# Hand-operated flanged globe valve, 100 mm, JIS 20K

## Who needs it and why
- Plant operators shut off and throttle water, oil, gas and steam by hand in 100 mm steel lines, mostly outdoors.
- A valve may stand part open for weeks, so it must hold any setting by itself.

## Must fit
- Pipe flanges to JIS B2220 20K 100A: 225 mm across, eight 23 mm holes on a 185 mm circle straddling the centre lines, raised face 160 x 2 mm, port 100 mm.
- Face to face 356 mm, within 2 mm.
- Nothing may reach along the pipe past the end faces, as neighbouring fittings are lifted out upwards.

## Targets
- Rating: 3.4 MPa to 120 °C and 2.0 MPa at 425 °C. Shell test at 5.1 MPa without yielding.
- Open passage: at least 70% of the port's area.
- Shuts clockwise, in 8 turns at most.
- Shutting tight against 3.4 MPa takes at most 360 N from each of two hands, at any time between services.
- Handwheel: at most 350 mm across.
- Height when open: at most 475 mm above the pipe's axis, to suit existing racks.
- Mass: at most 70 kg.
- The stem's seal can be tightened in service and renewed with the valve in the line.

## Business
- 1,500 a year.
- Factory cost: at most 1,000 US dollars.
- We are a mid-sized valve maker with machining, grinding, fabrication, welding, painting and pressure-test bays. Regular suppliers cover forgings, plate, bar and tube, sand, investment and die castings, heat treatment, plating, mouldings, seals and standard hardware.

# The design

## What the valve has to hold and push

1. **Pressure goes under the disc.** A shut valve then keeps line pressure off the stem's seal. The price is thrust. The seat's cone is 92.3 mm across at its top, so 3.4 MPa x 6,690 mm² = 22.8 kN. I add 6 kN to seal, which makes 28.8 kN down the stem. Pressure above the disc would help it shut, but the packing would always be loaded and opening would need the 22.8 kN instead.

2. **The reverse case also counts.** If the inlet is drained while the outlet holds pressure, the disc is pulled off its seat against 22.8 kN. The stem's head and the disc nut must carry that.

## Getting the flow through 356 mm

3. **The stem stands upright over an S-shaped partition.** A seat tilted by 45 degrees gives a straighter path. With this stem, though, the wheel's hub would lie 408 x 0.707 = 288 mm along the pipe, 110 mm past the end face. Upright, the wheel stays inside.

4. **The seat is 90 mm and the lift 30 mm.** The seat's area is 6,360 mm², 81% of the port's. At 30 mm the gap round the disc is about 7,100 mm², so the disc isn't the tightest place. At 25 mm it would be about 5,700 mm², less than the seat.

5. **The body is one steel casting (SCPH2).** A fabricated body needs an inner partition, two end flanges and a neck welded up each time. At 1,500 a year a pattern and cores serve the cost target better. Walls are 13 mm. Hoop stress in the bulb at the shell test is about 5.1 x 82 / 13 = 32 MPa. Each extra millimetre adds roughly 1.2 kg, so a 20 mm wall would use up nearly all of the mass margin.

## Keeping the screw out of the steam

6. **The screw is outside, in an open yoke.** An inside screw would save most of the yoke's 101 mm window, but its thread would run in the fluid with no lasting grease. That matters for the hand force (9).

7. **The thread is Tr26x5.** The stroke takes 30 / 5 = 6 turns. The lead angle is 3.9 degrees, against a friction angle of about 5.9 degrees when greased, so it holds its setting. The stem is 28 mm where it is sealed, so the thread passes the packing with 1 mm a side. Its weakest section in thrust is the 20 mm thread relief: 28.8 kN / 314 mm² = 92 MPa.

8. **The stem nut is phosphor bronze, 40 mm long.** About seven turns share the thrust at some 22 MPa. Shutting turns the nut tighter into the yoke. Opening tries to unscrew it, so a cone-point screw bears in a groove round its collar.

9. **The wheel is 346 mm, or 348 over its grip ribs.** With grease, the thread takes 58 N m. I estimate 8 for the stem's tip and 32 for the packing, 98 N m in all. On the rim's 328 mm circle that is 98 / 0.328 = 299 N a hand. With the grease worn thin the total is 116 N m, or 116 / 0.328 = 354 N. A 308 mm wheel with a rim 27 mm wide would then need 413 N, and with that rim even a wheel at the 350 mm limit would need 361 N. So the rim is only 18 mm wide. The wheel still ends 4 mm inside the end faces. Greasing is a service item. The margin in force is thin, so a torque test must set the greasing interval before the first delivery, with 118 N m as the limit.

## A seat that can be made tight

10. **The disc hangs loose on the stem.** It has 0.4 mm of end play, so it finds the seat's cone and stops turning when it touches. The stem's crown presses on a hardened thrust plate over a spot about 6 mm across, at roughly 1,000 MPa.

11. **The seat ring is solid 304, welded in.** A hard-faced ring would wear longer but adds an overlay and its inspection. 304 welds readily, 420 doesn't. The ring stands on a ledge that takes the thrust, and a 3 mm fillet only seals it. The 2 mm high cone is cut and lapped after welding. The disc is hardened 420, so most wear falls on the seat.

## Two joints that must not leak

12. **Bonnet joint.** Eight M16 studs at 130 N m give about 41 kN each. Together, 325 kN on 3,590 mm² of winding is 90 MPa. Pressure and stem thrust take back at most about 83 kN. A solid inner ring stops the gasket at 3.2 mm. The flanges stay 5 mm apart, so the gasket gets the whole load.

13. **Stem seal.** Five graphite rings, 28 x 40 mm, are squeezed at 25 MPa: 16 kN, or 8 kN on each of two M12 eyebolts. The gland has 9 mm of take-up. For repacking, the gland flange lifts over the bolts' ends and they swing aside. With flange and gland raised to the boss, 51 mm stays clear above the box. When open, a cone on the stem shuts against a bushing below the packing.

## Making

- **Body:** sand cast on its side, parted through the pipe's and stem's axes, normalised. It would swing over 410 mm about the stem, so it is milled. Recess and counterbore are cut in one holding, so they share an axis.
- **Bonnet:** sand cast steel, parted through both yoke arms; packing box and boss bored on one axis.
- **Handwheel:** sand cast ductile iron, hub faced, square broached.
- **Gland flange:** lost-wax cast steel, as its curved outline then needs no machining.
- **Stem, disc, thrust plate:** 420, turned, hardened and ground.
- **Disc nut, backseat bushing, gland:** turned 420. **Seat ring:** turned from 304 tube.
- **Stem nut:** turned bronze. **Eyebolts:** forged 42CrMo4, tempered.
- **Bought:** gasket, packing, B7 studs, 2H nuts (rated for 425 °C service), clevis and split pins, set screws, washers, wheel nut.

## Assembly

1. Warm the body, weld in the seat ring, cut and lap the cone. Screw in the studs.
2. Put thrust plate and stem in the disc, screw in the disc nut and lock it.
3. Fit backseat bushing, stem nut and lock screw to the bonnet, then packing, gland, eyebolts and gland flange.
4. Screw the stem up through the bonnet. A taper leads it into the packing.
5. Lay the gasket, lower the bonnet with the disc raised, and tighten crosswise.
6. Tighten the gland; fit the wheel. Test shell, backseat and seat.

## Check against the brief

- **Pipe flanges, 356 mm, nothing past the end faces:** met as drawn: 225 mm across, eight 23 mm holes on 185 mm astride the centre lines, face 160 x 2 mm, port 100 mm, 356 mm long, wheel 4 mm inside.
- **Ratings and shell test:** to be tested. The 32 MPa is for plain wall; junctions will be higher. Their stress, and how the body, studs and gasket hold at 425 °C, must be worked out before release.
- **Passage, 70%:** met on estimate. The cored throats are the tightest, at about 6,100 mm² or 78%. Flow to be tested.
- **8 turns, clockwise:** met, 6.
- **Holds its setting:** met, 3.9 degrees against 5.9 of friction.
- **360 N a hand:** not shown yet. I estimate 299 N greased and 354 N with worn grease, too close for guessed friction. The torque test in 9 is still to be done. If no practical greasing interval keeps within 118 N m, the screw or packing must change.
- **Outdoors:** the cast parts are painted, but the thread is open to rain. The torque test must include weathered grease.
- **Wheel, 350 mm:** met as drawn, 348. The casting tolerance must stay within the other 2 mm, or the rim be turned.
- **Height, 475 mm:** 474 mm open as drawn. I have yet to add up the tolerances from the pipe's axis to the stem's tip; they may take only 1 mm. If they need more, the stem's tip can be shortened, as it stands over 6 mm past its nut. I kept the room for repacking and saved height between yoke and wheel instead, where 6 mm stays under the hub when shut. With 16 mm there it would stand 484 mm, 9 too high.
- **Mass, 70 kg:** met on estimate, 60.
- **Seal tightened and renewed in the line:** met, with 9 mm of take-up and 51 mm of access. New rings must be cut to pass round the stem.
- **Cost:** not costed; suppliers' prices and our own shop work must be summed against the 1,000 dollars before release. The cast body, plain 304 seat and bought hardware serve it.

**Weak spots:** the joint of the partition and the body's lower wall, as cast, is heavy and far from the risers. I ask for four chills on that side and radiographs of the first castings. The 304 seat will need relapping sooner than a hard-faced one. A throttling test must show how soon; if it wears too fast, the ring needs hard facing.

design.py (build123d, millimetres) builds the pieces and their assembly, and ends with product, the parts list, where each made piece names the folder of its shop programs. Its other words: bodies: what moves as one, the first standing still; joins: how the copies of a body hold; joints: a tree, each at 0 in the pose drawn; stops: copies that meet at the end of a range; order: each copy with the way it comes from, and how far; show: about six seconds of the product at work; stands: false if it is held, hung or bolted down; mounted: what a wall, door or bench holds; set: formed after fitting; yearly: how many are made in a year; spec: the ratings, loads, sizes and flows of such a product; lead: screwed in along its way.

FILE: design.py
"""Flanged globe valve, JIS 20K 100A, with an outside screw and a rising wheel. It stands shut; the flow runs toward +x."""

import functools
import math

from build123d import *


# Body: heights from the pipe's axis
FACE_TO_FACE, PORT_D, WALL = 356, 100, 13
END_D, END_T, END_PCD, END_HOLE_D, END_HOLES = 225, 30, 185, 23, 8  # mates with JIS B2220 20K 100A
RAISED_D, RAISED_H = 160, 2  # raised face of JIS B2220
END_FACE = FACE_TO_FACE / 2
END_BACK = END_FACE - RAISED_H - END_T
PIPE_R = PORT_D / 2 + WALL
BULB_R, BULB_HALF, BULB_BLEND = 95, 106, 25
NECK_D, NECK_TOP, NECK_BLEND = 145, 160, 14
NECK_FLANGE_D, NECK_FLANGE_T = 208, 26
NECK_BACK = NECK_TOP - NECK_FLANGE_T
HUB_STEP, END_FILLET, NECK_FILLET, EDGE = 4, 8, 6, 1
PAD_W, PAD_H, PAD_Z, PAD_CORNER, RELIEF = 52, 42, 96, 4, 2
ARROW_L, ARROW_W, ARROW_HEAD_L, ARROW_HEAD_W = 54, 4, 14, 10
DECK_T, DECK_HALF, PARTITION_SLOPE, PARTITION_BEND, PARTITION_FILLET = 18, 57, 55, 8, 4
LAND_D, LAND_Z, SEAT_FIT_D, LEDGE_Z = 110, 7, 100, 0  # land for the seal weld, and the counterbore that the seat ring stands in
RECESS_D, RECESS_DEPTH, GASKET_ID, GASKET_T = 144, 7, 114, 3.2  # the studs, at 130 N m, squeeze the winding from 4.5 down to its solid inner ring
STUD_D, STUD_L, STUD_PCD, STUDS = 16, 55, 176, 8
STUD_IN, STUD_THREAD_L, STUD_SINK_D, STUD_SINK = 20, 38, 17, 3  # DIN 939: the tap end jams on its run-out, under a shallow counterbore
BONNET_NUT_AF, BONNET_NUT_H = 24, 16.4  # ISO 4033 M16

# Bonnet: heights from the underside of its flange
FLANGE_GAP, BONNET_T, STUD_HOLE_D = 5, 28, 17.5
BONNET_Z = NECK_TOP + FLANGE_GAP
SPIGOT_D, SPIGOT_H = RECESS_D - 0.2, FLANGE_GAP + RECESS_DEPTH - GASKET_T
APRON_D, APRON_STEP, APRON_H, APRON_FILLET = 136, 3.5, 5, 10
BOX_D, BOX_TOP = 64, 83
BOSS_D, BOSS_BOTTOM, BOSS_TOP = 68, 184, 224
ARM_W, ARM_TOP, ARM_KNEE, ARM_FOOT, ARM_EDGE, ARM_BLEND = 40, 211, 76, 38, 3, 3
ARM_OUT, ARM_IN, ARM_BEND, WINDOW_CORNER = 56, 38, 26, 5  # depth of the yoke
PIN_X, PIN_Z, PIN_HOLE_D = 48, 67, 10.2
LUG_R, LUG_SLOPE = 13.5, 12
LUG_OUT, LUG_SLOT, SLOT_FLOOR = 16.5, 17, 35
DRAFT = 1.5

# Stem and its thread, ISO 2904 Tr26x5, which passes clear through the packing: heights from the stem's lower end
STEM_D, SCREW_D, LEAD, STROKE = 28, 26, 5, 30
THREAD_DEPTH, THREAD_FLAT, THREAD_CREST_PLAY, FLANK = 2.75, 1.8, 0.25, 15
HEAD_D, HEAD_H, HEAD_CROWN, SHANK_D = 42, 12, 1.5, 34  # the hardened crown turns on a spot 6 across
STEM_RELIEF_D, STEM_RELIEF_W, STEM_TAPER_L, SCREW_CHAMFER = 20, 8, 4, 1.5  # the taper leads the plain stem into the packing
SQUARE_AF, SQUARE_D = 17, 20
TIP_D, TIP_L, TIP_NECK_D, TIP_NECK_L = 12, 24, 9.4, 4  # M12

# Seat ring, disc and disc nut: the disc's heights from where its cone is as wide as the seat's bore
SEAT_D, SEAT_RING_H, SEAT_H, SEAT_ANGLE, SEAT_PLAY = 90, 10, 2, 30, 0.05  # a narrow seat, cut and lapped once the ring is welded in
DISC_NOSE, DISC_CONE_H, DISC_RIM, DISC_SHOULDER, DISC_TOP, SOCKET_D = 3, 7, 13, 21, 58, 68
THRUST_D, THRUST_T, THRUST_Z, POCKET_D, POCKET_Z, HEAD_PLAY = 30, 5, 14, 45, 17, 0.4
DISC_THREAD, DISC_THREAD_Z, DISC_MOUTH_H = 52, 29, 11  # M52x2
DISC_NUT_THREAD_L, DISC_NUT_NECK_D, DISC_NUT_D, DISC_NUT_AF, DISC_NUT_H = 15, 49, 59, 55, 10
FINE_PITCH, UNDERCUT_W, RUNOUT_W, RUNOUT_DEPTH = 2, 5, 4, 1.5  # grooves that end the inner and outer fine threads
LOCK_D, LOCK_L, LOCK_TIP_D = 6, 8, 1.5  # ISO 4027 set screws that lock the disc nut and the stem nut

# Packing box and gland
PACKING_D, PACKING_H, PACKINGS, GLAND_IN = 40, 5.2, 5, 9  # the gland squeezes each ring to this from 6, at 20 N m a nut
BOX_MOUTH_D, BOX_MOUTH_H = 44, 4  # lead-in for the rings
BACKSEAT_THREAD, BACKSEAT_THREAD_L, BACKSEAT_D, BACKSEAT_AF, BACKSEAT_H = 45, 22, 54, 50, 8  # M45x2
GUIDE_D, SLEEVE_D = STEM_D + 0.4, PACKING_D - 0.2
GLAND_D, GLAND_SLEEVE_L, GLAND_DOME_R, GLAND_SEAT_D, GLAND_SEAT_ANGLE = 44, 18, 36, 42, 30
GLAND_FLANGE_Z, GLAND_FLANGE_T, EAR_R, GLAND_FLANGE_EDGE = 98, 16, 17, 3
GLAND_FLANGE_W, GLAND_FLANGE_BORE, EAR_HOLE_D = 70, 32, 13.5
GLAND_BOSS_L, GLAND_BOSS_W, GLAND_BOSS_H, GLAND_BOSS_BLEND = 58, 40, 10, 2  # stiffens the flange across its bore
EYEBOLT_D, EYEBOLT_L = 12, 65
EYE_D, EYE_T, EYE_NECK_D, EYE_NECK_L, EYEBOLT_THREAD_L = 22, 15, 14, 13, 37
GLAND_NUT_AF, GLAND_NUT_H = 21, 12.3  # heavy hexagon nut M12, ASME B18.2.4.6M
GLAND_WASHER_D, GLAND_WASHER_T = 20, 2  # ISO 7092 M12
PIN_D, PIN_L, PIN_HEAD_D, PIN_HEAD_H, PIN_END, SPLIT_D = 10, 40, 14, 4, 4.5, 3.2  # DIN 1434, with a small head

# Stem nut
STEM_NUT_THREAD, STEM_NUT_D, STEM_NUT_COLLAR_H = 44, 50, 13  # M44x2
VEE_DEPTH, VEE_FLOOR, VEE_RISE = 2, 1.1, 0.2  # groove round the collar: at any angle the lock screw bears on its lower flank and wedges the nut down
KEY_HOLE_D, KEY_HOLE_DEPTH, KEY_PCD = 4, 6, 39  # for a pin spanner
NUT_MOUTH_D, NUT_MOUTH_H = 27, 2  # countersinks that blunt the thread's ends

# Handwheel: heights from the underside of its hub
WHEEL_GAP, WHEEL_D, RIM_W, RIM_H, RIM_Z = 6, 346, 18, 22, 27
HUB_D, HUB_H, HUB_ROUND = 72, 26, 2
SPOKES, SPOKE_R, SPOKE_Z, RIM_BLEND, HUB_BLEND = 5, 28, 11, 10, 3
SPOKE_ROOT, SPOKE_END = (32, 17), (27, 17)  # width and height
GRIPS, GRIP_W, GRIP_H = 20, 5, 1
WASHER_D, WASHER_BORE, WASHER_T = 37, 13, 3  # ISO 7093 M12
SPRING_WASHER_D, SPRING_WASHER_BORE, SPRING_WASHER_T, WHEEL_NUT_AF, WHEEL_NUT_H = 18, 12.2, 2.5, 18, 10.8  # DIN 7980 and ISO 4032 M12

# The stack along the stem, shut: heights from the pipe's axis
AXIS_Z = END_D / 2
DISC_Z = LEDGE_Z + SEAT_RING_H - SEAT_H
STEM_Z = DISC_Z + THRUST_Z + THRUST_T
DISC_NUT_Z = STEM_Z + HEAD_H + HEAD_PLAY
BACKSEAT_Z = BONNET_Z - SPIGOT_H
GLAND_Z = BONNET_Z + BOX_TOP - GLAND_IN
PACKING_Z = GLAND_Z - PACKINGS * PACKING_H
GLAND_WASHER_Z = BONNET_Z + GLAND_FLANGE_Z + GLAND_FLANGE_T
STEM_NUT_Z = BONNET_Z + BOSS_BOTTOM
WHEEL_Z = BONNET_Z + BOSS_TOP + WHEEL_GAP

# Sizes that follow from the stack
SEAT_TAN = math.tan(math.radians(SEAT_ANGLE))
DISC_R = SEAT_D / 2 + DISC_CONE_H * SEAT_TAN
DISC_LOCK_Z = DISC_TOP - DISC_MOUTH_H / 2
DISC_NUT_L = DISC_Z + DISC_TOP - DISC_NUT_Z
BACKSEAT_L = PACKING_Z - BACKSEAT_Z
STEM_CONE_Z = BACKSEAT_Z - BACKSEAT_H - STROKE - STEM_Z
STEM_THREAD_Z = STEM_NUT_Z - STROKE - LEAD - STEM_Z
SQUARE_Z = WHEEL_Z - STEM_Z
TIP_Z = SQUARE_Z + HUB_H - 1
STEM_L = TIP_Z + TIP_L
STEM_NUT_L = BOSS_TOP - BOSS_BOTTOM
NUT_GROOVE_Z = (STEM_Z + STEM_THREAD_Z + LEAD / 2 - STEM_NUT_Z) % LEAD
YOKE_LOCK_Z = BOSS_TOP - STEM_NUT_COLLAR_H / 2
VEE_Z, VEE_R = YOKE_LOCK_Z - BOSS_BOTTOM + VEE_RISE, STEM_NUT_D / 2 - VEE_DEPTH
GLAND_SEAT_TAN = math.tan(math.radians(GLAND_SEAT_ANGLE))
GLAND_DOME_Z = BONNET_Z + GLAND_FLANGE_Z - GLAND_Z + GLAND_SEAT_D / 2 * GLAND_SEAT_TAN - GLAND_DOME_R * math.hypot(1, GLAND_SEAT_TAN)
RIM_R = (WHEEL_D - RIM_W) / 2
UP = (Align.CENTER, Align.CENTER, Align.MIN)
DOWN = (Align.CENTER, Align.CENTER, Align.MAX)


def turned(points):
    """A solid about z from its half section, (radius, height)."""
    with BuildPart() as part:
        with BuildSketch(Plane.XZ):
            Polygon(*points, align=None)
        revolve()
    return part.part


def bolt_circle(pcd, count):
    """Holes that straddle the centre lines."""
    return PolarLocations(pcd / 2, count, 180 / count)


def between(a, b):
    """A filter for the edges along which a and b meet."""
    on = lambda part, edge: any(skin.distance_to(edge @ 0.37) < 1e-3 for skin in part.shells())
    return lambda edge: on(a, edge) and on(b, edge)


def barrel(wall, length, proud=0):
    """Pipe and bulb about x, so much inside the body's skin."""
    r, half = PIPE_R - wall + proud, BULB_HALF - (wall - proud) / 3
    with BuildPart() as part:
        with BuildSketch() as section:
            with BuildLine():
                Polyline((half, r), (length, r), (length, 0), (-length, 0), (-length, r), (-half, r))
                ThreePointArc((-half, r), (0, r + BULB_R - PIPE_R), (half, r))
            make_face()
            fillet(section.vertices().filter_by(lambda v: abs(v.X) < length - 1), BULB_BLEND)
        revolve(axis=Axis.X)
    return part.solid()


def flange_hub(r, blend):
    """The fillet and step behind a flange whose back lies on z = 0."""
    with BuildPart() as hub:
        with BuildSketch(Plane.XZ):
            with BuildLine():
                side = Polyline((r, -HUB_STEP - blend), (0, -HUB_STEP - blend), (0, 0), (r + blend, 0), (r + blend, -HUB_STEP))
                TangentArc(side @ 1, side @ 0, tangent=(-1, 0))
            make_face()
        revolve()
    return hub.part


END_PLANES = [Plane((side * END_BACK, 0, 0), x_dir=(0, 0, -1), z_dir=(side, 0, 0)) for side in (-1, 1)]
NECK_PLANE = Plane.XY.offset(NECK_BACK)


@functools.cache
def body_shell():
    """The body's outside between its three flanges."""
    bulb, neck = barrel(0, END_BACK), Solid.make_cylinder(NECK_D / 2, NECK_BACK)
    with BuildPart() as pad:  # blank pad on the neck
        with BuildSketch(Plane.XZ), Locations((0, PAD_Z)):
            RectangleRounded(PAD_W, PAD_H, PAD_CORNER)
        extrude(amount=BULB_R)
        Cylinder(NECK_D / 2 + RELIEF, NECK_BACK, align=UP, mode=Mode.INTERSECT)
    with BuildPart() as arrow:  # flow arrow
        with BuildSketch(Plane.XZ):
            with Locations((-ARROW_HEAD_L / 2, 0)):
                Rectangle(ARROW_L - ARROW_HEAD_L, ARROW_W)
            Polygon((ARROW_L / 2, 0), *[(ARROW_L / 2 - ARROW_HEAD_L, s * ARROW_HEAD_W / 2) for s in (1, -1)], align=None)
        extrude(amount=2 * BULB_R)
        add(barrel(0, END_BACK, RELIEF), mode=Mode.INTERSECT)
    with BuildPart() as shell:
        add([bulb, neck])
        fillet(shell.edges().filter_by(between(bulb, neck)), NECK_BLEND)
        with Locations(*END_PLANES):
            add(flange_hub(PIPE_R, END_FILLET))
        with Locations(NECK_PLANE):
            add(flange_hub(NECK_D / 2, NECK_FILLET))
        add([pad.part, arrow.part])
    return shell.part


@functools.cache
def body_rooms(past=0):
    """Inlet and outlet chambers on either side of the S-shaped partition"""
    bulb, neck = barrel(WALL, END_FACE + past), Solid.make_cylinder(NECK_D / 2 - WALL, NECK_TOP + past)
    slope = math.radians(PARTITION_SLOPE)
    run, lap = BULB_R / math.tan(slope), (WALL - DECK_T * math.cos(slope)) / math.sin(slope)
    upper = [(-DECK_HALF - run, DECK_T / 2 + BULB_R), (-DECK_HALF, DECK_T / 2), (DECK_HALF + lap, DECK_T / 2), (DECK_HALF + lap + run, DECK_T / 2 - BULB_R)]
    with BuildPart() as partition:
        with BuildSketch(Plane.XZ) as section:
            with BuildLine():
                Polyline(*upper, *[(-x, -z) for x, z in upper], close=True)
            make_face()
            for x, radius in ((DECK_HALF, PARTITION_BEND), (DECK_HALF + lap, PARTITION_BEND + WALL)):
                fillet(section.vertices().filter_by(lambda v: abs(abs(v.X) - x) < 0.01), radius)
        extrude(amount=BULB_R, both=True)
    with BuildPart() as rooms:
        add([bulb, neck])
        fillet(rooms.edges().filter_by(between(bulb, neck)), NECK_BLEND)
        whole = rooms.solid()
        add(partition.part, mode=Mode.SUBTRACT)
        fillet(rooms.edges().filter_by(between(whole, partition.solid())), PARTITION_FILLET)
    return rooms.part


def make_body():
    front, rim, neck_rim = END_T + RAISED_H, END_D / 2, NECK_FLANGE_D / 2
    with BuildPart() as body:
        add(body_shell())
        with Locations(*END_PLANES):
            add(turned([(0, 0), (rim, 0), (rim, END_T - EDGE), (rim - EDGE, END_T), (RAISED_D / 2, END_T), (RAISED_D / 2, front), (0, front)]))
            with bolt_circle(END_PCD, END_HOLES):
                Cylinder(END_HOLE_D / 2, front, align=UP, mode=Mode.SUBTRACT)
        with Locations(NECK_PLANE):
            add(turned([(0, 0), (neck_rim, 0), (neck_rim, NECK_FLANGE_T - EDGE), (neck_rim - EDGE, NECK_FLANGE_T), (0, NECK_FLANGE_T)]))
            with bolt_circle(STUD_PCD, STUDS):
                Cylinder(STUD_D / 2, NECK_FLANGE_T, align=UP, mode=Mode.SUBTRACT)
        add(body_rooms(), mode=Mode.SUBTRACT)
        with Locations((0, 0, NECK_TOP)):
            Cylinder(RECESS_D / 2, RECESS_DEPTH, align=DOWN, mode=Mode.SUBTRACT)
            with bolt_circle(STUD_PCD, STUDS):
                Cylinder(STUD_SINK_D / 2, STUD_SINK, align=DOWN, mode=Mode.SUBTRACT)
        for d, z in ((LAND_D, LAND_Z), (SEAT_FIT_D, LEDGE_Z), (SEAT_D, -DECK_T)):
            with Locations((0, 0, z)):
                Cylinder(d / 2, DECK_T - z, align=UP, mode=Mode.SUBTRACT)
    return body.part


@functools.cache
def yoke():
    """The bonnet as cast above its flange: packing box, arms, boss and lugs."""
    tan = math.tan(math.radians(DRAFT))
    with BuildPart() as column:
        with BuildSketch(Plane.XZ) as section:
            Polygon((0, BONNET_T), (APRON_D / 2, BONNET_T), (APRON_D / 2 - APRON_STEP, BONNET_T + APRON_STEP), (BOX_D / 2, BONNET_T + APRON_H), (BOX_D / 2, GLAND_FLANGE_Z),
                    (BOSS_D / 2, BOSS_BOTTOM - ARM_BEND), (BOSS_D / 2, BOSS_TOP), (0, BOSS_TOP), align=None)
            fillet(section.vertices().sort_by_distance((BOX_D / 2, BONNET_T))[0], APRON_FILLET)
        revolve()
    with BuildPart() as arms:
        with BuildSketch(Plane.YZ) as outline:
            side = [(ARM_W / 4, ARM_FOOT), (ARM_OUT, ARM_KNEE), (ARM_OUT, ARM_TOP)]
            Polygon(*side, *[(-y, z) for y, z in reversed(side)], align=None)
            fillet(outline.vertices().filter_by(lambda v: abs(v.X) > ARM_IN), ARM_BEND)
        extrude(amount=ARM_W / 2, taper=DRAFT)
        fillet(arms.faces().sort_by(Axis.X)[-1].edges(), ARM_EDGE)
        mirror(about=Plane.YZ)
    with BuildPart() as window:
        with BuildSketch(Plane.YZ.offset(-ARM_OUT)), Locations((0, (BOX_TOP + BOSS_BOTTOM) / 2)):
            RectangleRounded(2 * (ARM_IN + ARM_OUT * tan), BOSS_BOTTOM - BOX_TOP + 2 * ARM_OUT * tan, WINDOW_CORNER + ARM_OUT * tan)
        extrude(amount=ARM_OUT, taper=DRAFT)
        mirror(about=Plane.YZ)
    with BuildPart() as lugs:
        with BuildSketch(Plane.XZ):
            with BuildLine():
                nose = CenterArc((PIN_X, PIN_Z), LUG_R, 90 - DRAFT, DRAFT - 180 + LUG_SLOPE)
                run = PIN_X - ARM_W / 2
                Polyline(nose @ 0, nose @ 0 - (nose % 0) * run, nose @ 1 + (nose % 1) * (run + LUG_R / 2), nose @ 1)
            make_face()
        extrude(amount=PIN_L / 2, both=True)
        with BuildSketch() as plan:
            tip = PIN_X + LUG_R + EDGE
            side = [(0, LUG_OUT + (PIN_X - PIN_HEAD_D / 2) * tan), (tip, LUG_OUT - (tip - PIN_X + PIN_HEAD_D / 2) * tan), (tip, LUG_SLOT / 2 + (tip - SLOT_FLOOR) * tan), (SLOT_FLOOR, LUG_SLOT / 2)]
            Polygon(*[(x, -y) for x, y in side], *reversed(side), align=None)
            fillet(plan.vertices().filter_by(lambda v: abs(v.X - SLOT_FLOOR) < 0.01), ARM_EDGE)
        extrude(amount=BOX_TOP, mode=Mode.INTERSECT)
    with BuildPart() as part:
        add([column.part, arms.part])
        fillet(part.edges().filter_by(between(column.solid(), arms.solid())), ARM_BLEND)
        with PolarLocations(0, 2):
            pair = add(lugs.part)
        fillet(part.edges().filter_by(between(column.part, pair)), ARM_BLEND)
        add(window.part, mode=Mode.SUBTRACT)
    return part.part


def make_bonnet():
    rim, thread_end = NECK_FLANGE_D / 2, BACKSEAT_THREAD_L - SPIGOT_H
    with BuildPart() as bonnet:
        add(turned([(0, -SPIGOT_H), (SPIGOT_D / 2 - EDGE / 2, -SPIGOT_H), (SPIGOT_D / 2, EDGE / 2 - SPIGOT_H), (SPIGOT_D / 2, 0), (rim - EDGE, 0), (rim, EDGE),
                    (rim, BONNET_T - EDGE), (rim - EDGE, BONNET_T), (0, BONNET_T)]))
        add(yoke())
        with bolt_circle(STUD_PCD, STUDS):
            Cylinder(STUD_HOLE_D / 2, BONNET_T, align=UP, mode=Mode.SUBTRACT)
        with Locations((0, 0, -SPIGOT_H)):  # packing box, and the backseat's thread with its undercut
            Cylinder(PACKING_D / 2, BOX_TOP + SPIGOT_H + EDGE, align=UP, mode=Mode.SUBTRACT)
            Cylinder(BACKSEAT_THREAD / 2, BACKSEAT_THREAD_L, align=UP, mode=Mode.SUBTRACT)
        with Locations((0, 0, thread_end)):
            Cylinder(BACKSEAT_THREAD / 2 + EDGE / 2, UNDERCUT_W, align=UP, mode=Mode.SUBTRACT)
        with Locations((0, 0, BOX_TOP - BOX_MOUTH_H)):
            Cone(PACKING_D / 2, BOX_MOUTH_D / 2, BOX_MOUTH_H, align=UP, mode=Mode.SUBTRACT)
        with Locations((0, 0, BOSS_TOP)):  # seat of the stem nut
            Cylinder(STEM_NUT_THREAD / 2, STEM_NUT_L + EDGE, align=DOWN, mode=Mode.SUBTRACT)
            Cylinder(STEM_NUT_D / 2 + 0.1, STEM_NUT_COLLAR_H, align=DOWN, mode=Mode.SUBTRACT)
        with Locations(Location((0, 0, YOKE_LOCK_Z), (-90, 0, 0))):  # lock screw at the back
            Cylinder(LOCK_D / 2, BOSS_D, align=UP, mode=Mode.SUBTRACT)
        with Locations(*[Location((side * PIN_X, 0, PIN_Z), (90, 0, 0)) for side in (-1, 1)]):
            Cylinder(PIN_HOLE_D / 2, PIN_L, mode=Mode.SUBTRACT)
    return bonnet.part


def thread_turn(root, mouth):
    """One turn of a trapezoidal groove, from the radius of its root to that of its mouth; it starts on +x at z = 0."""
    wide = THREAD_FLAT / 2 + abs(mouth - root) * math.tan(math.radians(FLANK))
    section = Face(Wire.make_polygon([(root, 0, -THREAD_FLAT / 2), (mouth, 0, -wide), (mouth, 0, wide), (root, 0, THREAD_FLAT / 2)]))
    return Solid.sweep(section, Wire(Edge.make_helix(LEAD, LEAD, root)), is_frenet=True)

def make_stem():
    r, crest, relief, shoulder = STEM_D / 2, SCREW_D / 2, STEM_RELIEF_D / 2, STEM_THREAD_Z - STEM_RELIEF_W
    with BuildPart() as screw:
        add(turned([(0, STEM_THREAD_Z), (crest, STEM_THREAD_Z), (crest, SQUARE_Z - SCREW_CHAMFER), (crest - SCREW_CHAMFER, SQUARE_Z), (0, SQUARE_Z)]))
        groove = thread_turn(crest - THREAD_DEPTH, crest + 0.5)
        for turn in range(-1, math.ceil((SQUARE_Z - STEM_THREAD_Z) / LEAD) + 1):
            add(Pos(0, 0, STEM_THREAD_Z + turn * LEAD) * groove, mode=Mode.SUBTRACT)
    with BuildPart() as stem:
        with BuildSketch(Plane.XZ):
            with BuildLine():
                crown = TangentArc((0, 0), (HEAD_D / 2, HEAD_CROWN), tangent=(1, 0))
                Polyline(crown @ 1, (HEAD_D / 2, HEAD_H), (SHANK_D / 2, HEAD_H), (SHANK_D / 2, STEM_CONE_Z), (r, STEM_CONE_Z + SHANK_D / 2 - r),
                         (r, shoulder - STEM_TAPER_L), (crest, shoulder), (relief, shoulder), (relief, STEM_THREAD_Z), (0, STEM_THREAD_Z), (0, 0))
            make_face()
        revolve()
        add(screw.part)
        with BuildSketch(Plane.XY.offset(SQUARE_Z)):
            Circle(SQUARE_D / 2)
            Rectangle(SQUARE_AF - 0.1, SQUARE_AF - 0.1, mode=Mode.INTERSECT)
        extrude(amount=TIP_Z - SQUARE_Z)
        add(turned([(0, TIP_Z), (TIP_NECK_D / 2, TIP_Z), (TIP_NECK_D / 2, TIP_Z + TIP_NECK_L), (TIP_D / 2, TIP_Z + TIP_NECK_L),
                    (TIP_D / 2, STEM_L - EDGE), (TIP_D / 2 - EDGE, STEM_L), (0, STEM_L)]))
    return stem.part


def vee():
    """The corners of the lock screw's groove, from below."""
    lower, upper = VEE_Z - VEE_FLOOR / 2, VEE_Z + VEE_FLOOR / 2
    return [(STEM_NUT_D / 2, lower - VEE_DEPTH), (VEE_R, lower), (VEE_R, upper), (STEM_NUT_D / 2, upper + VEE_DEPTH)]


def make_stem_nut():
    bore, collar = (SCREW_D - LEAD) / 2, STEM_NUT_L - STEM_NUT_COLLAR_H
    r, neck = STEM_NUT_THREAD / 2, STEM_NUT_THREAD / 2 - RUNOUT_DEPTH
    with BuildPart() as nut:
        add(turned([(bore, NUT_MOUTH_H), (NUT_MOUTH_D / 2, 0), (neck, 0), (r, r - neck), (r, collar - RUNOUT_W), (neck, collar - RUNOUT_W), (neck, collar),
                    (STEM_NUT_D / 2, collar), *vee(), (STEM_NUT_D / 2, STEM_NUT_L), (NUT_MOUTH_D / 2, STEM_NUT_L), (bore, STEM_NUT_L - NUT_MOUTH_H)]))
        groove = thread_turn(SCREW_D / 2 + THREAD_CREST_PLAY, bore - 0.5)
        for turn in range(-2, STEM_NUT_L // LEAD + 1):
            add(Pos(0, 0, NUT_GROOVE_Z + turn * LEAD) * groove, mode=Mode.SUBTRACT)
        with Locations((0, 0, STEM_NUT_L)), PolarLocations(KEY_PCD / 2, 2):
            Cylinder(KEY_HOLE_D / 2, KEY_HOLE_DEPTH, align=DOWN, mode=Mode.SUBTRACT)
    return nut.part


def make_seat_ring():
    bore, fit = SEAT_D / 2, (SEAT_FIT_D - SEAT_PLAY) / 2
    with BuildPart() as ring:
        add(turned([(bore, 0), (fit - EDGE / 2, 0), (fit, EDGE / 2), (fit, SEAT_RING_H), (bore + SEAT_H * SEAT_TAN, SEAT_RING_H), (bore, SEAT_RING_H - SEAT_H)]))
    return ring.part


def make_disc():
    thread, mouth, undercut = DISC_THREAD / 2, DISC_TOP - DISC_MOUTH_H, DISC_THREAD_Z - UNDERCUT_W
    with BuildPart() as disc:
        add(turned([(0, -DISC_NOSE), (SEAT_D / 2 - DISC_NOSE * SEAT_TAN, -DISC_NOSE), (DISC_R, DISC_CONE_H), (DISC_R, DISC_RIM), (SOCKET_D / 2, DISC_SHOULDER),
                    (SOCKET_D / 2, DISC_TOP - EDGE), (SOCKET_D / 2 - EDGE, DISC_TOP), (0, DISC_TOP)]))
        add(turned([(0, THRUST_Z), (THRUST_D / 2, THRUST_Z), (THRUST_D / 2, POCKET_Z), (POCKET_D / 2, POCKET_Z), (POCKET_D / 2, undercut), (thread + 0.5, undercut), (thread + 0.5, DISC_THREAD_Z),
                    (thread, DISC_THREAD_Z), (thread, mouth), (thread + 0.5, mouth), (thread + 0.5, DISC_TOP), (0, DISC_TOP)]), mode=Mode.SUBTRACT)
        with Locations(Location((0, 0, DISC_LOCK_Z), (-90, 0, 0))):
            Cylinder(LOCK_D / 2, SOCKET_D, align=UP, mode=Mode.SUBTRACT)
    return disc.part


def make_thrust_plate():
    with BuildPart() as plate:
        Cylinder(THRUST_D / 2 - 0.25, THRUST_T, align=UP)
        chamfer(plate.edges().filter_by(GeomType.CIRCLE), EDGE / 2)
    return plate.part


def make_disc_nut():
    bore, r, neck, top = SHANK_D / 2 + 0.3, DISC_THREAD / 2, DISC_NUT_NECK_D / 2, DISC_NUT_L + DISC_NUT_H
    with BuildPart() as nut:
        add(turned([(bore + EDGE / 2, 0), (neck, 0), (r, r - neck), (r, DISC_NUT_THREAD_L), (neck, DISC_NUT_THREAD_L), (neck, DISC_NUT_L),
                    (DISC_NUT_D / 2, DISC_NUT_L), (DISC_NUT_D / 2, top), (bore, top), (bore, EDGE / 2)]))
        Box(2 * DISC_NUT_D, DISC_NUT_AF, top, align=UP, mode=Mode.INTERSECT)
    return nut.part


def make_backseat():
    bore, r, neck, end = GUIDE_D / 2, BACKSEAT_THREAD / 2, BACKSEAT_THREAD / 2 - RUNOUT_DEPTH, BACKSEAT_THREAD_L - EDGE
    with BuildPart() as bushing:
        add(turned([(SHANK_D / 2, -BACKSEAT_H), (BACKSEAT_D / 2, -BACKSEAT_H), (BACKSEAT_D / 2, 0), (neck, 0), (neck, RUNOUT_W), (r, RUNOUT_W), (r, end - r + SLEEVE_D / 2), (SLEEVE_D / 2, end),
                    (SLEEVE_D / 2, BACKSEAT_L), (bore, BACKSEAT_L), (bore, SHANK_D / 2 - bore - BACKSEAT_H)]))
        Box(2 * BACKSEAT_D, BACKSEAT_AF, 2 * BACKSEAT_L, mode=Mode.INTERSECT)
    return bushing.part


def gland_dome(r):
    """The point of the gland's domed top at that radius."""
    return r, GLAND_DOME_Z + math.sqrt(GLAND_DOME_R**2 - r**2)


def make_gland():
    bore = GUIDE_D / 2
    with BuildPart() as gland:
        with BuildSketch(Plane.XZ):
            with BuildLine():
                dome = RadiusArc(gland_dome(bore), gland_dome(GLAND_D / 2), GLAND_DOME_R)
                Polyline(dome @ 0, (bore, 0), (SLEEVE_D / 2, 0), (SLEEVE_D / 2, GLAND_SLEEVE_L), (GLAND_D / 2, GLAND_SLEEVE_L), dome @ 1)
            make_face()
        revolve()
    return gland.part


def gland_flange_blank():
    turn = math.acos((GLAND_FLANGE_W / 2 - EAR_R) / PIN_X)
    with BuildPart() as flange:
        with BuildSketch():
            with BuildLine():
                waist = CenterArc((0, 0), GLAND_FLANGE_W / 2, math.degrees(turn), 180 - 2 * math.degrees(turn))
                ear = CenterArc((PIN_X, 0), EAR_R, 0, math.degrees(turn))
                mirror([ear, Line(ear @ 1, waist @ 0)], Plane.YZ)
                mirror(about=Plane.XZ)
            make_face()
        extrude(amount=GLAND_FLANGE_T)
        with BuildSketch(Plane.XY.offset(GLAND_FLANGE_T)):
            SlotOverall(GLAND_BOSS_L, GLAND_BOSS_W, rotation=90)
        extrude(amount=GLAND_BOSS_H)
        under, ears, boss = flange.faces().filter_by(Plane.XY).sort_by(Axis.Z)
        fillet(under.edges() + ears.outer_wire().edges(), GLAND_FLANGE_EDGE)
        under, ears, boss = flange.faces().filter_by(Plane.XY).sort_by(Axis.Z)
        fillet(boss.edges() + ears.inner_wires()[0].edges(), GLAND_BOSS_BLEND)
    return flange.part


def make_gland_flange():
    with BuildPart() as flange:
        add(gland_flange_blank())
        Hole(GLAND_FLANGE_BORE / 2)
        Cone(GLAND_SEAT_D / 2, 0, GLAND_SEAT_D / 2 * GLAND_SEAT_TAN, align=UP, mode=Mode.SUBTRACT)
        with PolarLocations(PIN_X, 2):
            Hole(EAR_HOLE_D / 2)
    return flange.part


def eye():
    with BuildPart() as part:
        Sphere(EYE_D / 2, rotation=(90, 0, 0))
        Box(2 * EYE_D, EYE_T, 2 * EYE_D, mode=Mode.INTERSECT)
    return part.part


def make_eyebolt():
    r = EYEBOLT_D / 2
    with BuildPart() as bolt:
        add(eye())
        add(turned([(0, 0), (EYE_NECK_D / 2, 0), (EYE_NECK_D / 2, EYE_NECK_L), (r, EYE_NECK_L + 2), (r, EYEBOLT_L - EDGE), (r - EDGE, EYEBOLT_L), (0, EYEBOLT_L)]))
        Cylinder(PIN_HOLE_D / 2, EYE_D, rotation=(90, 0, 0), mode=Mode.SUBTRACT)
    return bolt.part


@functools.cache
def wheel_casting():
    with BuildPart() as rim:
        with BuildSketch(Plane.XZ), Locations((RIM_R, RIM_Z)):
            Ellipse(RIM_W / 2, RIM_H / 2)
        revolve()
    with BuildPart() as hub:
        with BuildSketch(Plane.XZ) as section:
            with BuildLine():
                side = ThreePointArc((HUB_D / 2 - EDGE, 0), (HUB_D / 2, HUB_H / 2), (HUB_D / 2 - EDGE, HUB_H))
                Polyline(side @ 1, (0, HUB_H), (0, 0), side @ 0)
            make_face()
            fillet(section.vertices().sort_by_distance(side @ 1)[0], HUB_ROUND)
        revolve()
    with BuildPart() as spoke:
        for r, z, (width, height) in ((SPOKE_R, SPOKE_Z, SPOKE_ROOT), (RIM_R, RIM_Z, SPOKE_END)):
            with BuildSketch(Plane((0, r, z), x_dir=(1, 0, 0), z_dir=(0, 1, 0))):
                Ellipse(width / 2, height / 2)
        loft()
    with BuildPart() as wheel:
        with PolarLocations(0, SPOKES):
            spokes = add(spoke.part)
        for end, blend in ((rim, RIM_BLEND), (hub, HUB_BLEND)):
            add(end.part)
            fillet(wheel.edges().filter_by(between(end.part, spokes)), blend)
        with BuildSketch(*[Plane(place * Rot(90, 0, 0)) for place in PolarLocations(RIM_R + GRIP_H, GRIPS)]):  # grip ribs
            with Locations((0, RIM_Z)):
                Ellipse(RIM_W / 2, RIM_H / 2 - 2 * GRIP_H)
        extrude(amount=GRIP_W / 2, both=True)
    return wheel.part


def make_handwheel():
    with BuildPart() as wheel:
        add(wheel_casting())
        with BuildSketch():
            RectangleRounded(SQUARE_AF, SQUARE_AF, EDGE / 2)
        extrude(amount=HUB_H, mode=Mode.SUBTRACT)
    return wheel.part


# Bought parts


def make_ring(outside, bore, height):
    with BuildPart() as ring:
        Cylinder(outside / 2, height, align=UP)
        Hole(bore / 2)
    return ring.part


def make_nut(d, flats, height):
    cone = flats / 4 * math.tan(math.radians(30))
    with BuildPart() as nut:
        with BuildSketch():
            RegularPolygon(flats / 2, 6, major_radius=False)
        extrude(amount=height)
        add(turned([(d / 2, 0), (flats / 2 - 0.2, 0), (0.75 * flats, cone), (0.75 * flats, height - cone), (flats / 2 - 0.2, height), (d / 2, height)]), mode=Mode.INTERSECT)
    return nut.part


def make_stud():
    with BuildPart() as stud:
        with Locations((0, 0, -STUD_IN)):
            Cylinder(STUD_D / 2, STUD_IN + STUD_L, align=UP)
        chamfer(stud.edges().filter_by(GeomType.CIRCLE), EDGE)
    return stud.part


def make_lock_screw():
    with BuildPart() as screw:
        Cylinder(LOCK_D / 2, LOCK_L, align=DOWN)
        chamfer(screw.edges().sort_by(Axis.Z)[0], (LOCK_D - LOCK_TIP_D) / 2)
        with BuildSketch():
            RegularPolygon(LOCK_D / 4, 6, major_radius=False)
        extrude(amount=-LOCK_D / 2, mode=Mode.SUBTRACT)
    return screw.part


def make_pin():
    with BuildPart() as pin:
        add(turned([(0, -PIN_L), (PIN_D / 2 - 0.8, -PIN_L), (PIN_D / 2, 2 - PIN_L), (PIN_D / 2, 0), (PIN_HEAD_D / 2, 0), (PIN_HEAD_D / 2, PIN_HEAD_H - 1), (PIN_HEAD_D / 2 - 1, PIN_HEAD_H), (0, PIN_HEAD_H)]))
        with Locations(Location((0, 0, PIN_END - PIN_L), (90, 0, 0))):
            Cylinder(SPLIT_D / 2, 2 * PIN_D, mode=Mode.SUBTRACT)
    return pin.part


def make_split_pin():
    """ISO 1234 3.2 x 20 with its legs opened; the eye's foot lies on z = 0."""
    eye_r, leg = 0.9 * SPLIT_D, 0.35 * SPLIT_D
    with BuildPart() as pin:
        with BuildSketch(Plane.XZ):
            with Locations((0, eye_r)):
                Circle(eye_r)
                Circle(eye_r - leg, mode=Mode.SUBTRACT)
            with Locations((0, -PIN_D / 2)):
                Rectangle(2 * leg, PIN_D + 2 * leg)
            for side, length in ((1, PIN_D + SPLIT_D), (-1, PIN_D)):
                with Locations(Location((0, -PIN_D - leg / 2), side * 60)):
                    Rectangle(leg, length, align=(Align.CENTER, Align.MAX))
        extrude(amount=0.3 * SPLIT_D, both=True)
    return pin.part


if __name__ == "__main__":
    at = lambda z, x=0, y=0: Pos(x, y, AXIS_Z + z)
    stud, bonnet_nut = make_stud(), make_nut(STUD_D, BONNET_NUT_AF, BONNET_NUT_H)
    eyebolt, gland_nut, pin, split_pin = make_eyebolt(), make_nut(EYEBOLT_D, GLAND_NUT_AF, GLAND_NUT_H), make_pin(), make_split_pin()
    packing, lock_screw = make_ring(PACKING_D, STEM_D, PACKING_H), make_lock_screw()
    studs, ears = bolt_circle(STUD_PCD, STUDS).locations, (-PIN_X, PIN_X)
    assembly = Compound(children=[
        at(0) * make_body(),  # Body-1
        at(LEDGE_Z) * make_seat_ring(),  # Seat ring-1
        at(NECK_TOP - RECESS_DEPTH) * make_ring(RECESS_D - 1, GASKET_ID, GASKET_T),  # Gasket-1
        *[at(NECK_TOP - STUD_SINK) * place * stud for place in studs],  # Stud
        at(BONNET_Z) * make_bonnet(),  # Bonnet-1
        *[at(BONNET_Z + BONNET_T) * place * bonnet_nut for place in studs],  # Bonnet nut
        at(BACKSEAT_Z) * make_backseat(),  # Backseat bushing-1
        *[at(PACKING_Z + k * PACKING_H) * packing for k in (0, PACKINGS - 1)],  # Wiper ring
        *[at(PACKING_Z + k * PACKING_H) * packing for k in range(1, PACKINGS - 1)],  # Packing ring
        at(GLAND_Z) * make_gland(),  # Gland-1
        at(BONNET_Z + GLAND_FLANGE_Z) * make_gland_flange(),  # Gland flange-1
        *[at(BONNET_Z + PIN_Z, x) * eyebolt for x in ears],  # Eyebolt
        *[at(BONNET_Z + PIN_Z, x, -LUG_OUT) * Rot(90, 0, 0) * pin for x in ears],  # Eyebolt pin
        *[at(BONNET_Z + PIN_Z + PIN_D / 2, x, PIN_L - PIN_END - LUG_OUT) * split_pin for x in ears],  # Split pin
        *[at(GLAND_WASHER_Z, x) * make_ring(GLAND_WASHER_D, WASHER_BORE, GLAND_WASHER_T) for x in ears],  # Gland washer
        *[at(GLAND_WASHER_Z + GLAND_WASHER_T, x) * gland_nut for x in ears],  # Gland nut
        at(STEM_NUT_Z) * make_stem_nut(),  # Stem nut-1
        at(BONNET_Z + YOKE_LOCK_Z, 0, VEE_R + VEE_RISE + (LOCK_TIP_D - VEE_FLOOR) / 2 + LOCK_L) * Rot(-90, 0, 0) * lock_screw,  # Lock screw-1
        at(STEM_Z) * make_stem(),  # Stem-1
        at(DISC_Z) * make_disc(),  # Disc-1
        at(DISC_Z + THRUST_Z) * make_thrust_plate(),  # Thrust plate-1
        at(DISC_NUT_Z) * make_disc_nut(),  # Disc nut-1
        at(DISC_Z + DISC_LOCK_Z, 0, DISC_NUT_NECK_D / 2 + LOCK_L) * Rot(-90, 0, 0) * lock_screw,  # Lock screw-2
        at(WHEEL_Z) * make_handwheel(),  # Handwheel-1
        at(WHEEL_Z + HUB_H) * make_ring(WASHER_D, WASHER_BORE, WASHER_T),  # Wheel washer-1
        at(WHEEL_Z + HUB_H + WASHER_T) * make_ring(SPRING_WASHER_D, SPRING_WASHER_BORE, SPRING_WASHER_T),  # Spring washer-1
        at(WHEEL_Z + HUB_H + WASHER_T + SPRING_WASHER_T) * Rot(0, 0, 30) * make_nut(TIP_D, WHEEL_NUT_AF, WHEEL_NUT_H),  # Wheel nut-1
    ])


def thread(male, d, pitch, z0, z1, x=0, y=0):
    return {"male": male, "d": d, "pitch": pitch, "from": [x, y, z0], "to": [x, y, z1]}


def made(folder, material, finish, *threads):
    return {"folder": folder, "material": material, "finish": finish, "threads": list(threads)}


GREY, TRIM, TURNS, RATING_BAR = "#9a9c9b paint", "stainless steel 420", 360 * STROKE / LEAD, 34
# Shutting takes 23 kN against the rating and 6 kN to seal. With 32 N m of drag in the seated packing, that is 98 N m at the wheel
# while the thread has its MoS2 grease (friction 0.1), and 116 N m once that is worn thin (0.15).
WHEEL_NM, GLAND_MPA = 125, 25
ABOVE, BELOW, BEHIND = [0, 0, 1], [0, 0, -1], [0, 1, 0]
copies = lambda name, count: [f"{name}-{k + 1}" for k in range(count)]
product = {
    "name": "Flanged globe valve, JIS 20K 100A",
    "yearly": 1500,
    "pieces": {
        # The body swings wider than the lathe, so its gasket faces are milled and then serrated in concentric rings
        "Body": made("body", "cast steel", GREY, *[thread(False, STUD_D, 2, NECK_BACK, NECK_TOP - STUD_SINK, place.position.X, place.position.Y) for place in bolt_circle(STUD_PCD, STUDS)]),
        "Bonnet": made("bonnet", "cast steel", GREY, thread(False, BACKSEAT_THREAD, FINE_PITCH, -SPIGOT_H, BACKSEAT_THREAD_L - SPIGOT_H),
                       thread(False, STEM_NUT_THREAD, FINE_PITCH, BOSS_BOTTOM, BOSS_TOP - STEM_NUT_COLLAR_H)),
        "Seat ring": made("seat_ring", "stainless steel 304", "stainless steel"),
        "Disc": made("disc", TRIM, "stainless steel", thread(False, DISC_THREAD, FINE_PITCH, DISC_THREAD_Z, DISC_TOP - DISC_MOUTH_H)),
        "Thrust plate": made("thrust_plate", TRIM, "stainless steel"),
        "Disc nut": made("disc_nut", TRIM, "stainless steel", thread(True, DISC_THREAD, FINE_PITCH, 0, DISC_NUT_THREAD_L)),
        "Stem": made("stem", TRIM, "stainless steel", thread(True, TIP_D, 1.75, TIP_Z + TIP_NECK_L, STEM_L)),
        "Backseat bushing": made("backseat", TRIM, "stainless steel", thread(True, BACKSEAT_THREAD, FINE_PITCH, RUNOUT_W, BACKSEAT_THREAD_L - EDGE)),
        "Gland": made("gland", TRIM, "stainless steel"),
        "Gland flange": made("gland_flange", "cast steel", GREY),
        "Eyebolt": made("eyebolt", "alloy steel 42CrMo4", GREY, thread(True, EYEBOLT_D, 1.75, EYEBOLT_L - EYEBOLT_THREAD_L, EYEBOLT_L)),
        "Stem nut": made("stem_nut", "phosphor bronze", "bronze", thread(True, STEM_NUT_THREAD, FINE_PITCH, 0, STEM_NUT_L - STEM_NUT_COLLAR_H - RUNOUT_W)),
        "Handwheel": made("handwheel", "ductile iron", "#16124a paint"),

        "Gasket": {"bought": "spiral wound gasket 126 x 143 x 4.5, 304 and graphite, with a solid inner ring 114 x 3.2, as compressed", "material": "graphite", "finish": "dark grey", "grams": 100},
        "Packing ring": {"bought": "die-formed graphite packing ring 28 x 40 x 6, with corrosion inhibitor, as compressed", "material": "graphite", "finish": "dark grey", "grams": 6},
        "Wiper ring": {"bought": "braided graphite packing end ring 28 x 40 x 6, with corrosion inhibitor, as compressed", "material": "graphite", "finish": "dark grey", "grams": 5},
        "Stud": {"bought": "tap-end stud DIN 939 M16 x 55, ASTM A193 B7", "material": "alloy steel 42CrMo4", "finish": GREY,
                 "threads": [thread(True, STUD_D, 2, 0, -STUD_IN), thread(True, STUD_D, 2, STUD_L - STUD_THREAD_L, STUD_L)]},
        "Bonnet nut": {"bought": "high hexagon nut ISO 4033 M16, ASTM A194 2H", "material": "steel C45", "finish": GREY, "threads": [thread(False, STUD_D, 2, 0, BONNET_NUT_H)]},
        "Gland nut": {"bought": "heavy hexagon nut M12, ASTM A194 2H", "material": "steel C45", "finish": GREY, "threads": [thread(False, EYEBOLT_D, 1.75, 0, GLAND_NUT_H)]},
        "Gland washer": {"bought": "small washer ISO 7092 M12, 13 x 20 x 2, 300 HV", "material": "steel C45", "finish": GREY, "grams": 3},
        "Eyebolt pin": {"bought": "clevis pin with small head DIN 1434 10 x 40, 3.2 mm cross hole, hardened and tempered", "material": "alloy steel 42CrMo4", "finish": GREY, "grams": 28},
        "Split pin": {"bought": "opened split pin ISO1234 3.2 x 20, in 10 mm pin, zinc-plated steel", "material": "mild steel", "finish": GREY, "grams": 1.4, "set": True},
        # Both lock screws and the backseat bushing are centre-punched once they are tight
        "Lock screw": {"bought": "cone point set screw ISO 4027 M6 x 8", "material": "stainless steel 304", "finish": "stainless steel", "threads": [thread(True, LOCK_D, 1, 0, -LOCK_L)]},
        "Wheel washer": {"bought": "large or penny washer ISO7093 M12, 37 x 3, zinc steel", "material": "mild steel", "finish": "zinc steel", "grams": 22},
        # The spring washer is split and twisted; it is drawn pressed flat and whole
        "Spring washer": {"bought": "spring lock washer M12, DIN 7980, square section, 12.2 x 18 x 2.5", "material": "zinc steel", "finish": "zinc steel", "grams": 2},
        "Wheel nut": {"bought": "ISO4032 M12", "finish": "zinc steel"},
    },
    # The gland nuts take up the packing by 9; with them off and the gland flange lifted, the eyebolts swing out. All stand with the frame here
    "bodies": {
        "frame": ["Body-1"],
        "stem": ["Stem-1", "Handwheel-1", "Wheel washer-1", "Spring washer-1", "Wheel nut-1"],
        "disc": ["Disc-1", "Thrust plate-1", "Disc nut-1", "Lock screw-2"],
    },
    # A 3 mm TIG fillet of 309L runs all round the seat ring and seals it; the ledge takes the closing thrust. The bead is left out
    "joins": [["Seat ring-1", "Body-1", "weld"]],
    "joints": [
        {"name": "wheel", "type": "screw", "on": "frame", "moves": "stem", "at": [0, 0, AXIS_Z + STEM_NUT_Z], "axis": ABOVE, "pitch": LEAD, "range": [0, TURNS]},
        # The disc also has end play and rocks by half a degree to find its seat
        {"name": "swivel", "type": "hinge", "on": "stem", "moves": "disc", "at": [0, 0, AXIS_Z + DISC_NUT_Z], "axis": ABOVE},
    ],
    "stops": [
        {"joint": "wheel", "at": 0, "between": ["Disc-1", "Seat ring-1"]},
        {"joint": "wheel", "at": TURNS, "between": ["Stem-1", "Backseat bushing-1"]},
    ],
    "order": [
        {"put": ["Body-1"]},
        {"put": ["Seat ring-1"], "from": ABOVE, "travel": 180},
        {"put": copies("Stud", STUDS), "from": ABOVE, "travel": 30},
        {"put": ["Gasket-1"], "from": ABOVE, "travel": 70},
        {"group": "spindle", "steps": [
            {"put": ["Disc-1"]},
            {"put": ["Thrust plate-1"], "from": ABOVE, "travel": 50},
            {"put": ["Stem-1"], "from": ABOVE, "travel": 50},
            {"put": ["Disc nut-1"], "from": ABOVE, "travel": 420},
            {"put": ["Lock screw-2"], "from": BEHIND, "travel": 20}]},
        {"group": "top", "steps": [
            {"put": ["Bonnet-1"]},
            {"put": ["Backseat bushing-1"], "from": BELOW, "travel": 50},
            {"put": ["Stem nut-1"], "from": ABOVE, "travel": 50},
            {"put": ["Lock screw-1"], "from": BEHIND, "travel": 20},
            *[{"put": [ring], "path": [[0, 0, BONNET_Z + GLAND_FLANGE_Z - PACKING_Z - k * PACKING_H], [90, 0, 0]]} for k, ring in enumerate(["Wiper ring-1", *copies("Packing ring", PACKINGS - 2), "Wiper ring-2"])],
            {"put": ["Gland-1"], "path": [[0, 0, 20], [90, 0, 0]]},
            {"put": copies("Eyebolt", 2), "from": ABOVE, "travel": 40},
            {"put": copies("Eyebolt pin", 2), "from": [0, -1, 0], "travel": 50},
            {"put": copies("Split pin", 2), "from": ABOVE, "travel": 20},
            {"put": ["Gland flange-1"], "path": [[0, 0, 40], [140, 0, 0]]},
            {"put": ["@spindle"], "path": [[0, 0, -20 * LEAD], [0, 0, -220]], "lead": LEAD, "at": [0, 0, 0]},
            {"put": copies("Gland washer", 2), "from": ABOVE, "travel": 25},
            {"put": copies("Gland nut", 2), "from": ABOVE, "travel": 25}]},
        # The disc stays raised until the bonnet nuts have squeezed the gasket; here it goes in shut
        {"put": ["@top"], "from": ABOVE, "travel": 220},
        {"put": copies("Bonnet nut", STUDS), "from": ABOVE, "travel": 25},
        {"put": ["Handwheel-1"], "from": ABOVE, "travel": 55},
        {"put": ["Wheel washer-1"], "from": ABOVE, "travel": 30},
        {"put": ["Spring washer-1"], "from": ABOVE, "travel": 30},
        {"put": ["Wheel nut-1"], "from": ABOVE, "travel": 30},
    ],
    "spec": {
        "size": [FACE_TO_FACE, WHEEL_D + 2 * GRIP_H, AXIS_Z + STEM_Z + STEM_L],
        "mates": [["Body-1", f"PCD {END_PCD}"]],
        "loads": [{"in": "Body-1", "bar": RATING_BAR}, {"in": "Bonnet-1", "bar": RATING_BAR}, {"joint": "wheel", "newton_metres": WHEEL_NM},
                  {"on": "Disc-1", "newtons": round(RATING_BAR / 10 * math.pi * (SEAT_D / 2 + SEAT_H * SEAT_TAN) ** 2), "way": ABOVE},
                  {"on": "Gland flange-1", "newtons": round(GLAND_MPA * math.pi * (PACKING_D**2 - STEM_D**2) / 4), "way": ABOVE}],
        "flows": [{"of": "water", "bar": RATING_BAR, "in": [5 - END_FACE, 0, AXIS_Z], "out": [END_FACE - 5, 0, AXIS_Z], "open": {"wheel": TURNS}, "shut": {"wheel": 0}, "bore": 88}],
    },
    "stands": False,
    "mounted": ["Body-1"],
    "show": [{"move": {"wheel": TURNS}, "seconds": 3}, {"move": {"wheel": 0}, "seconds": 3}],
}
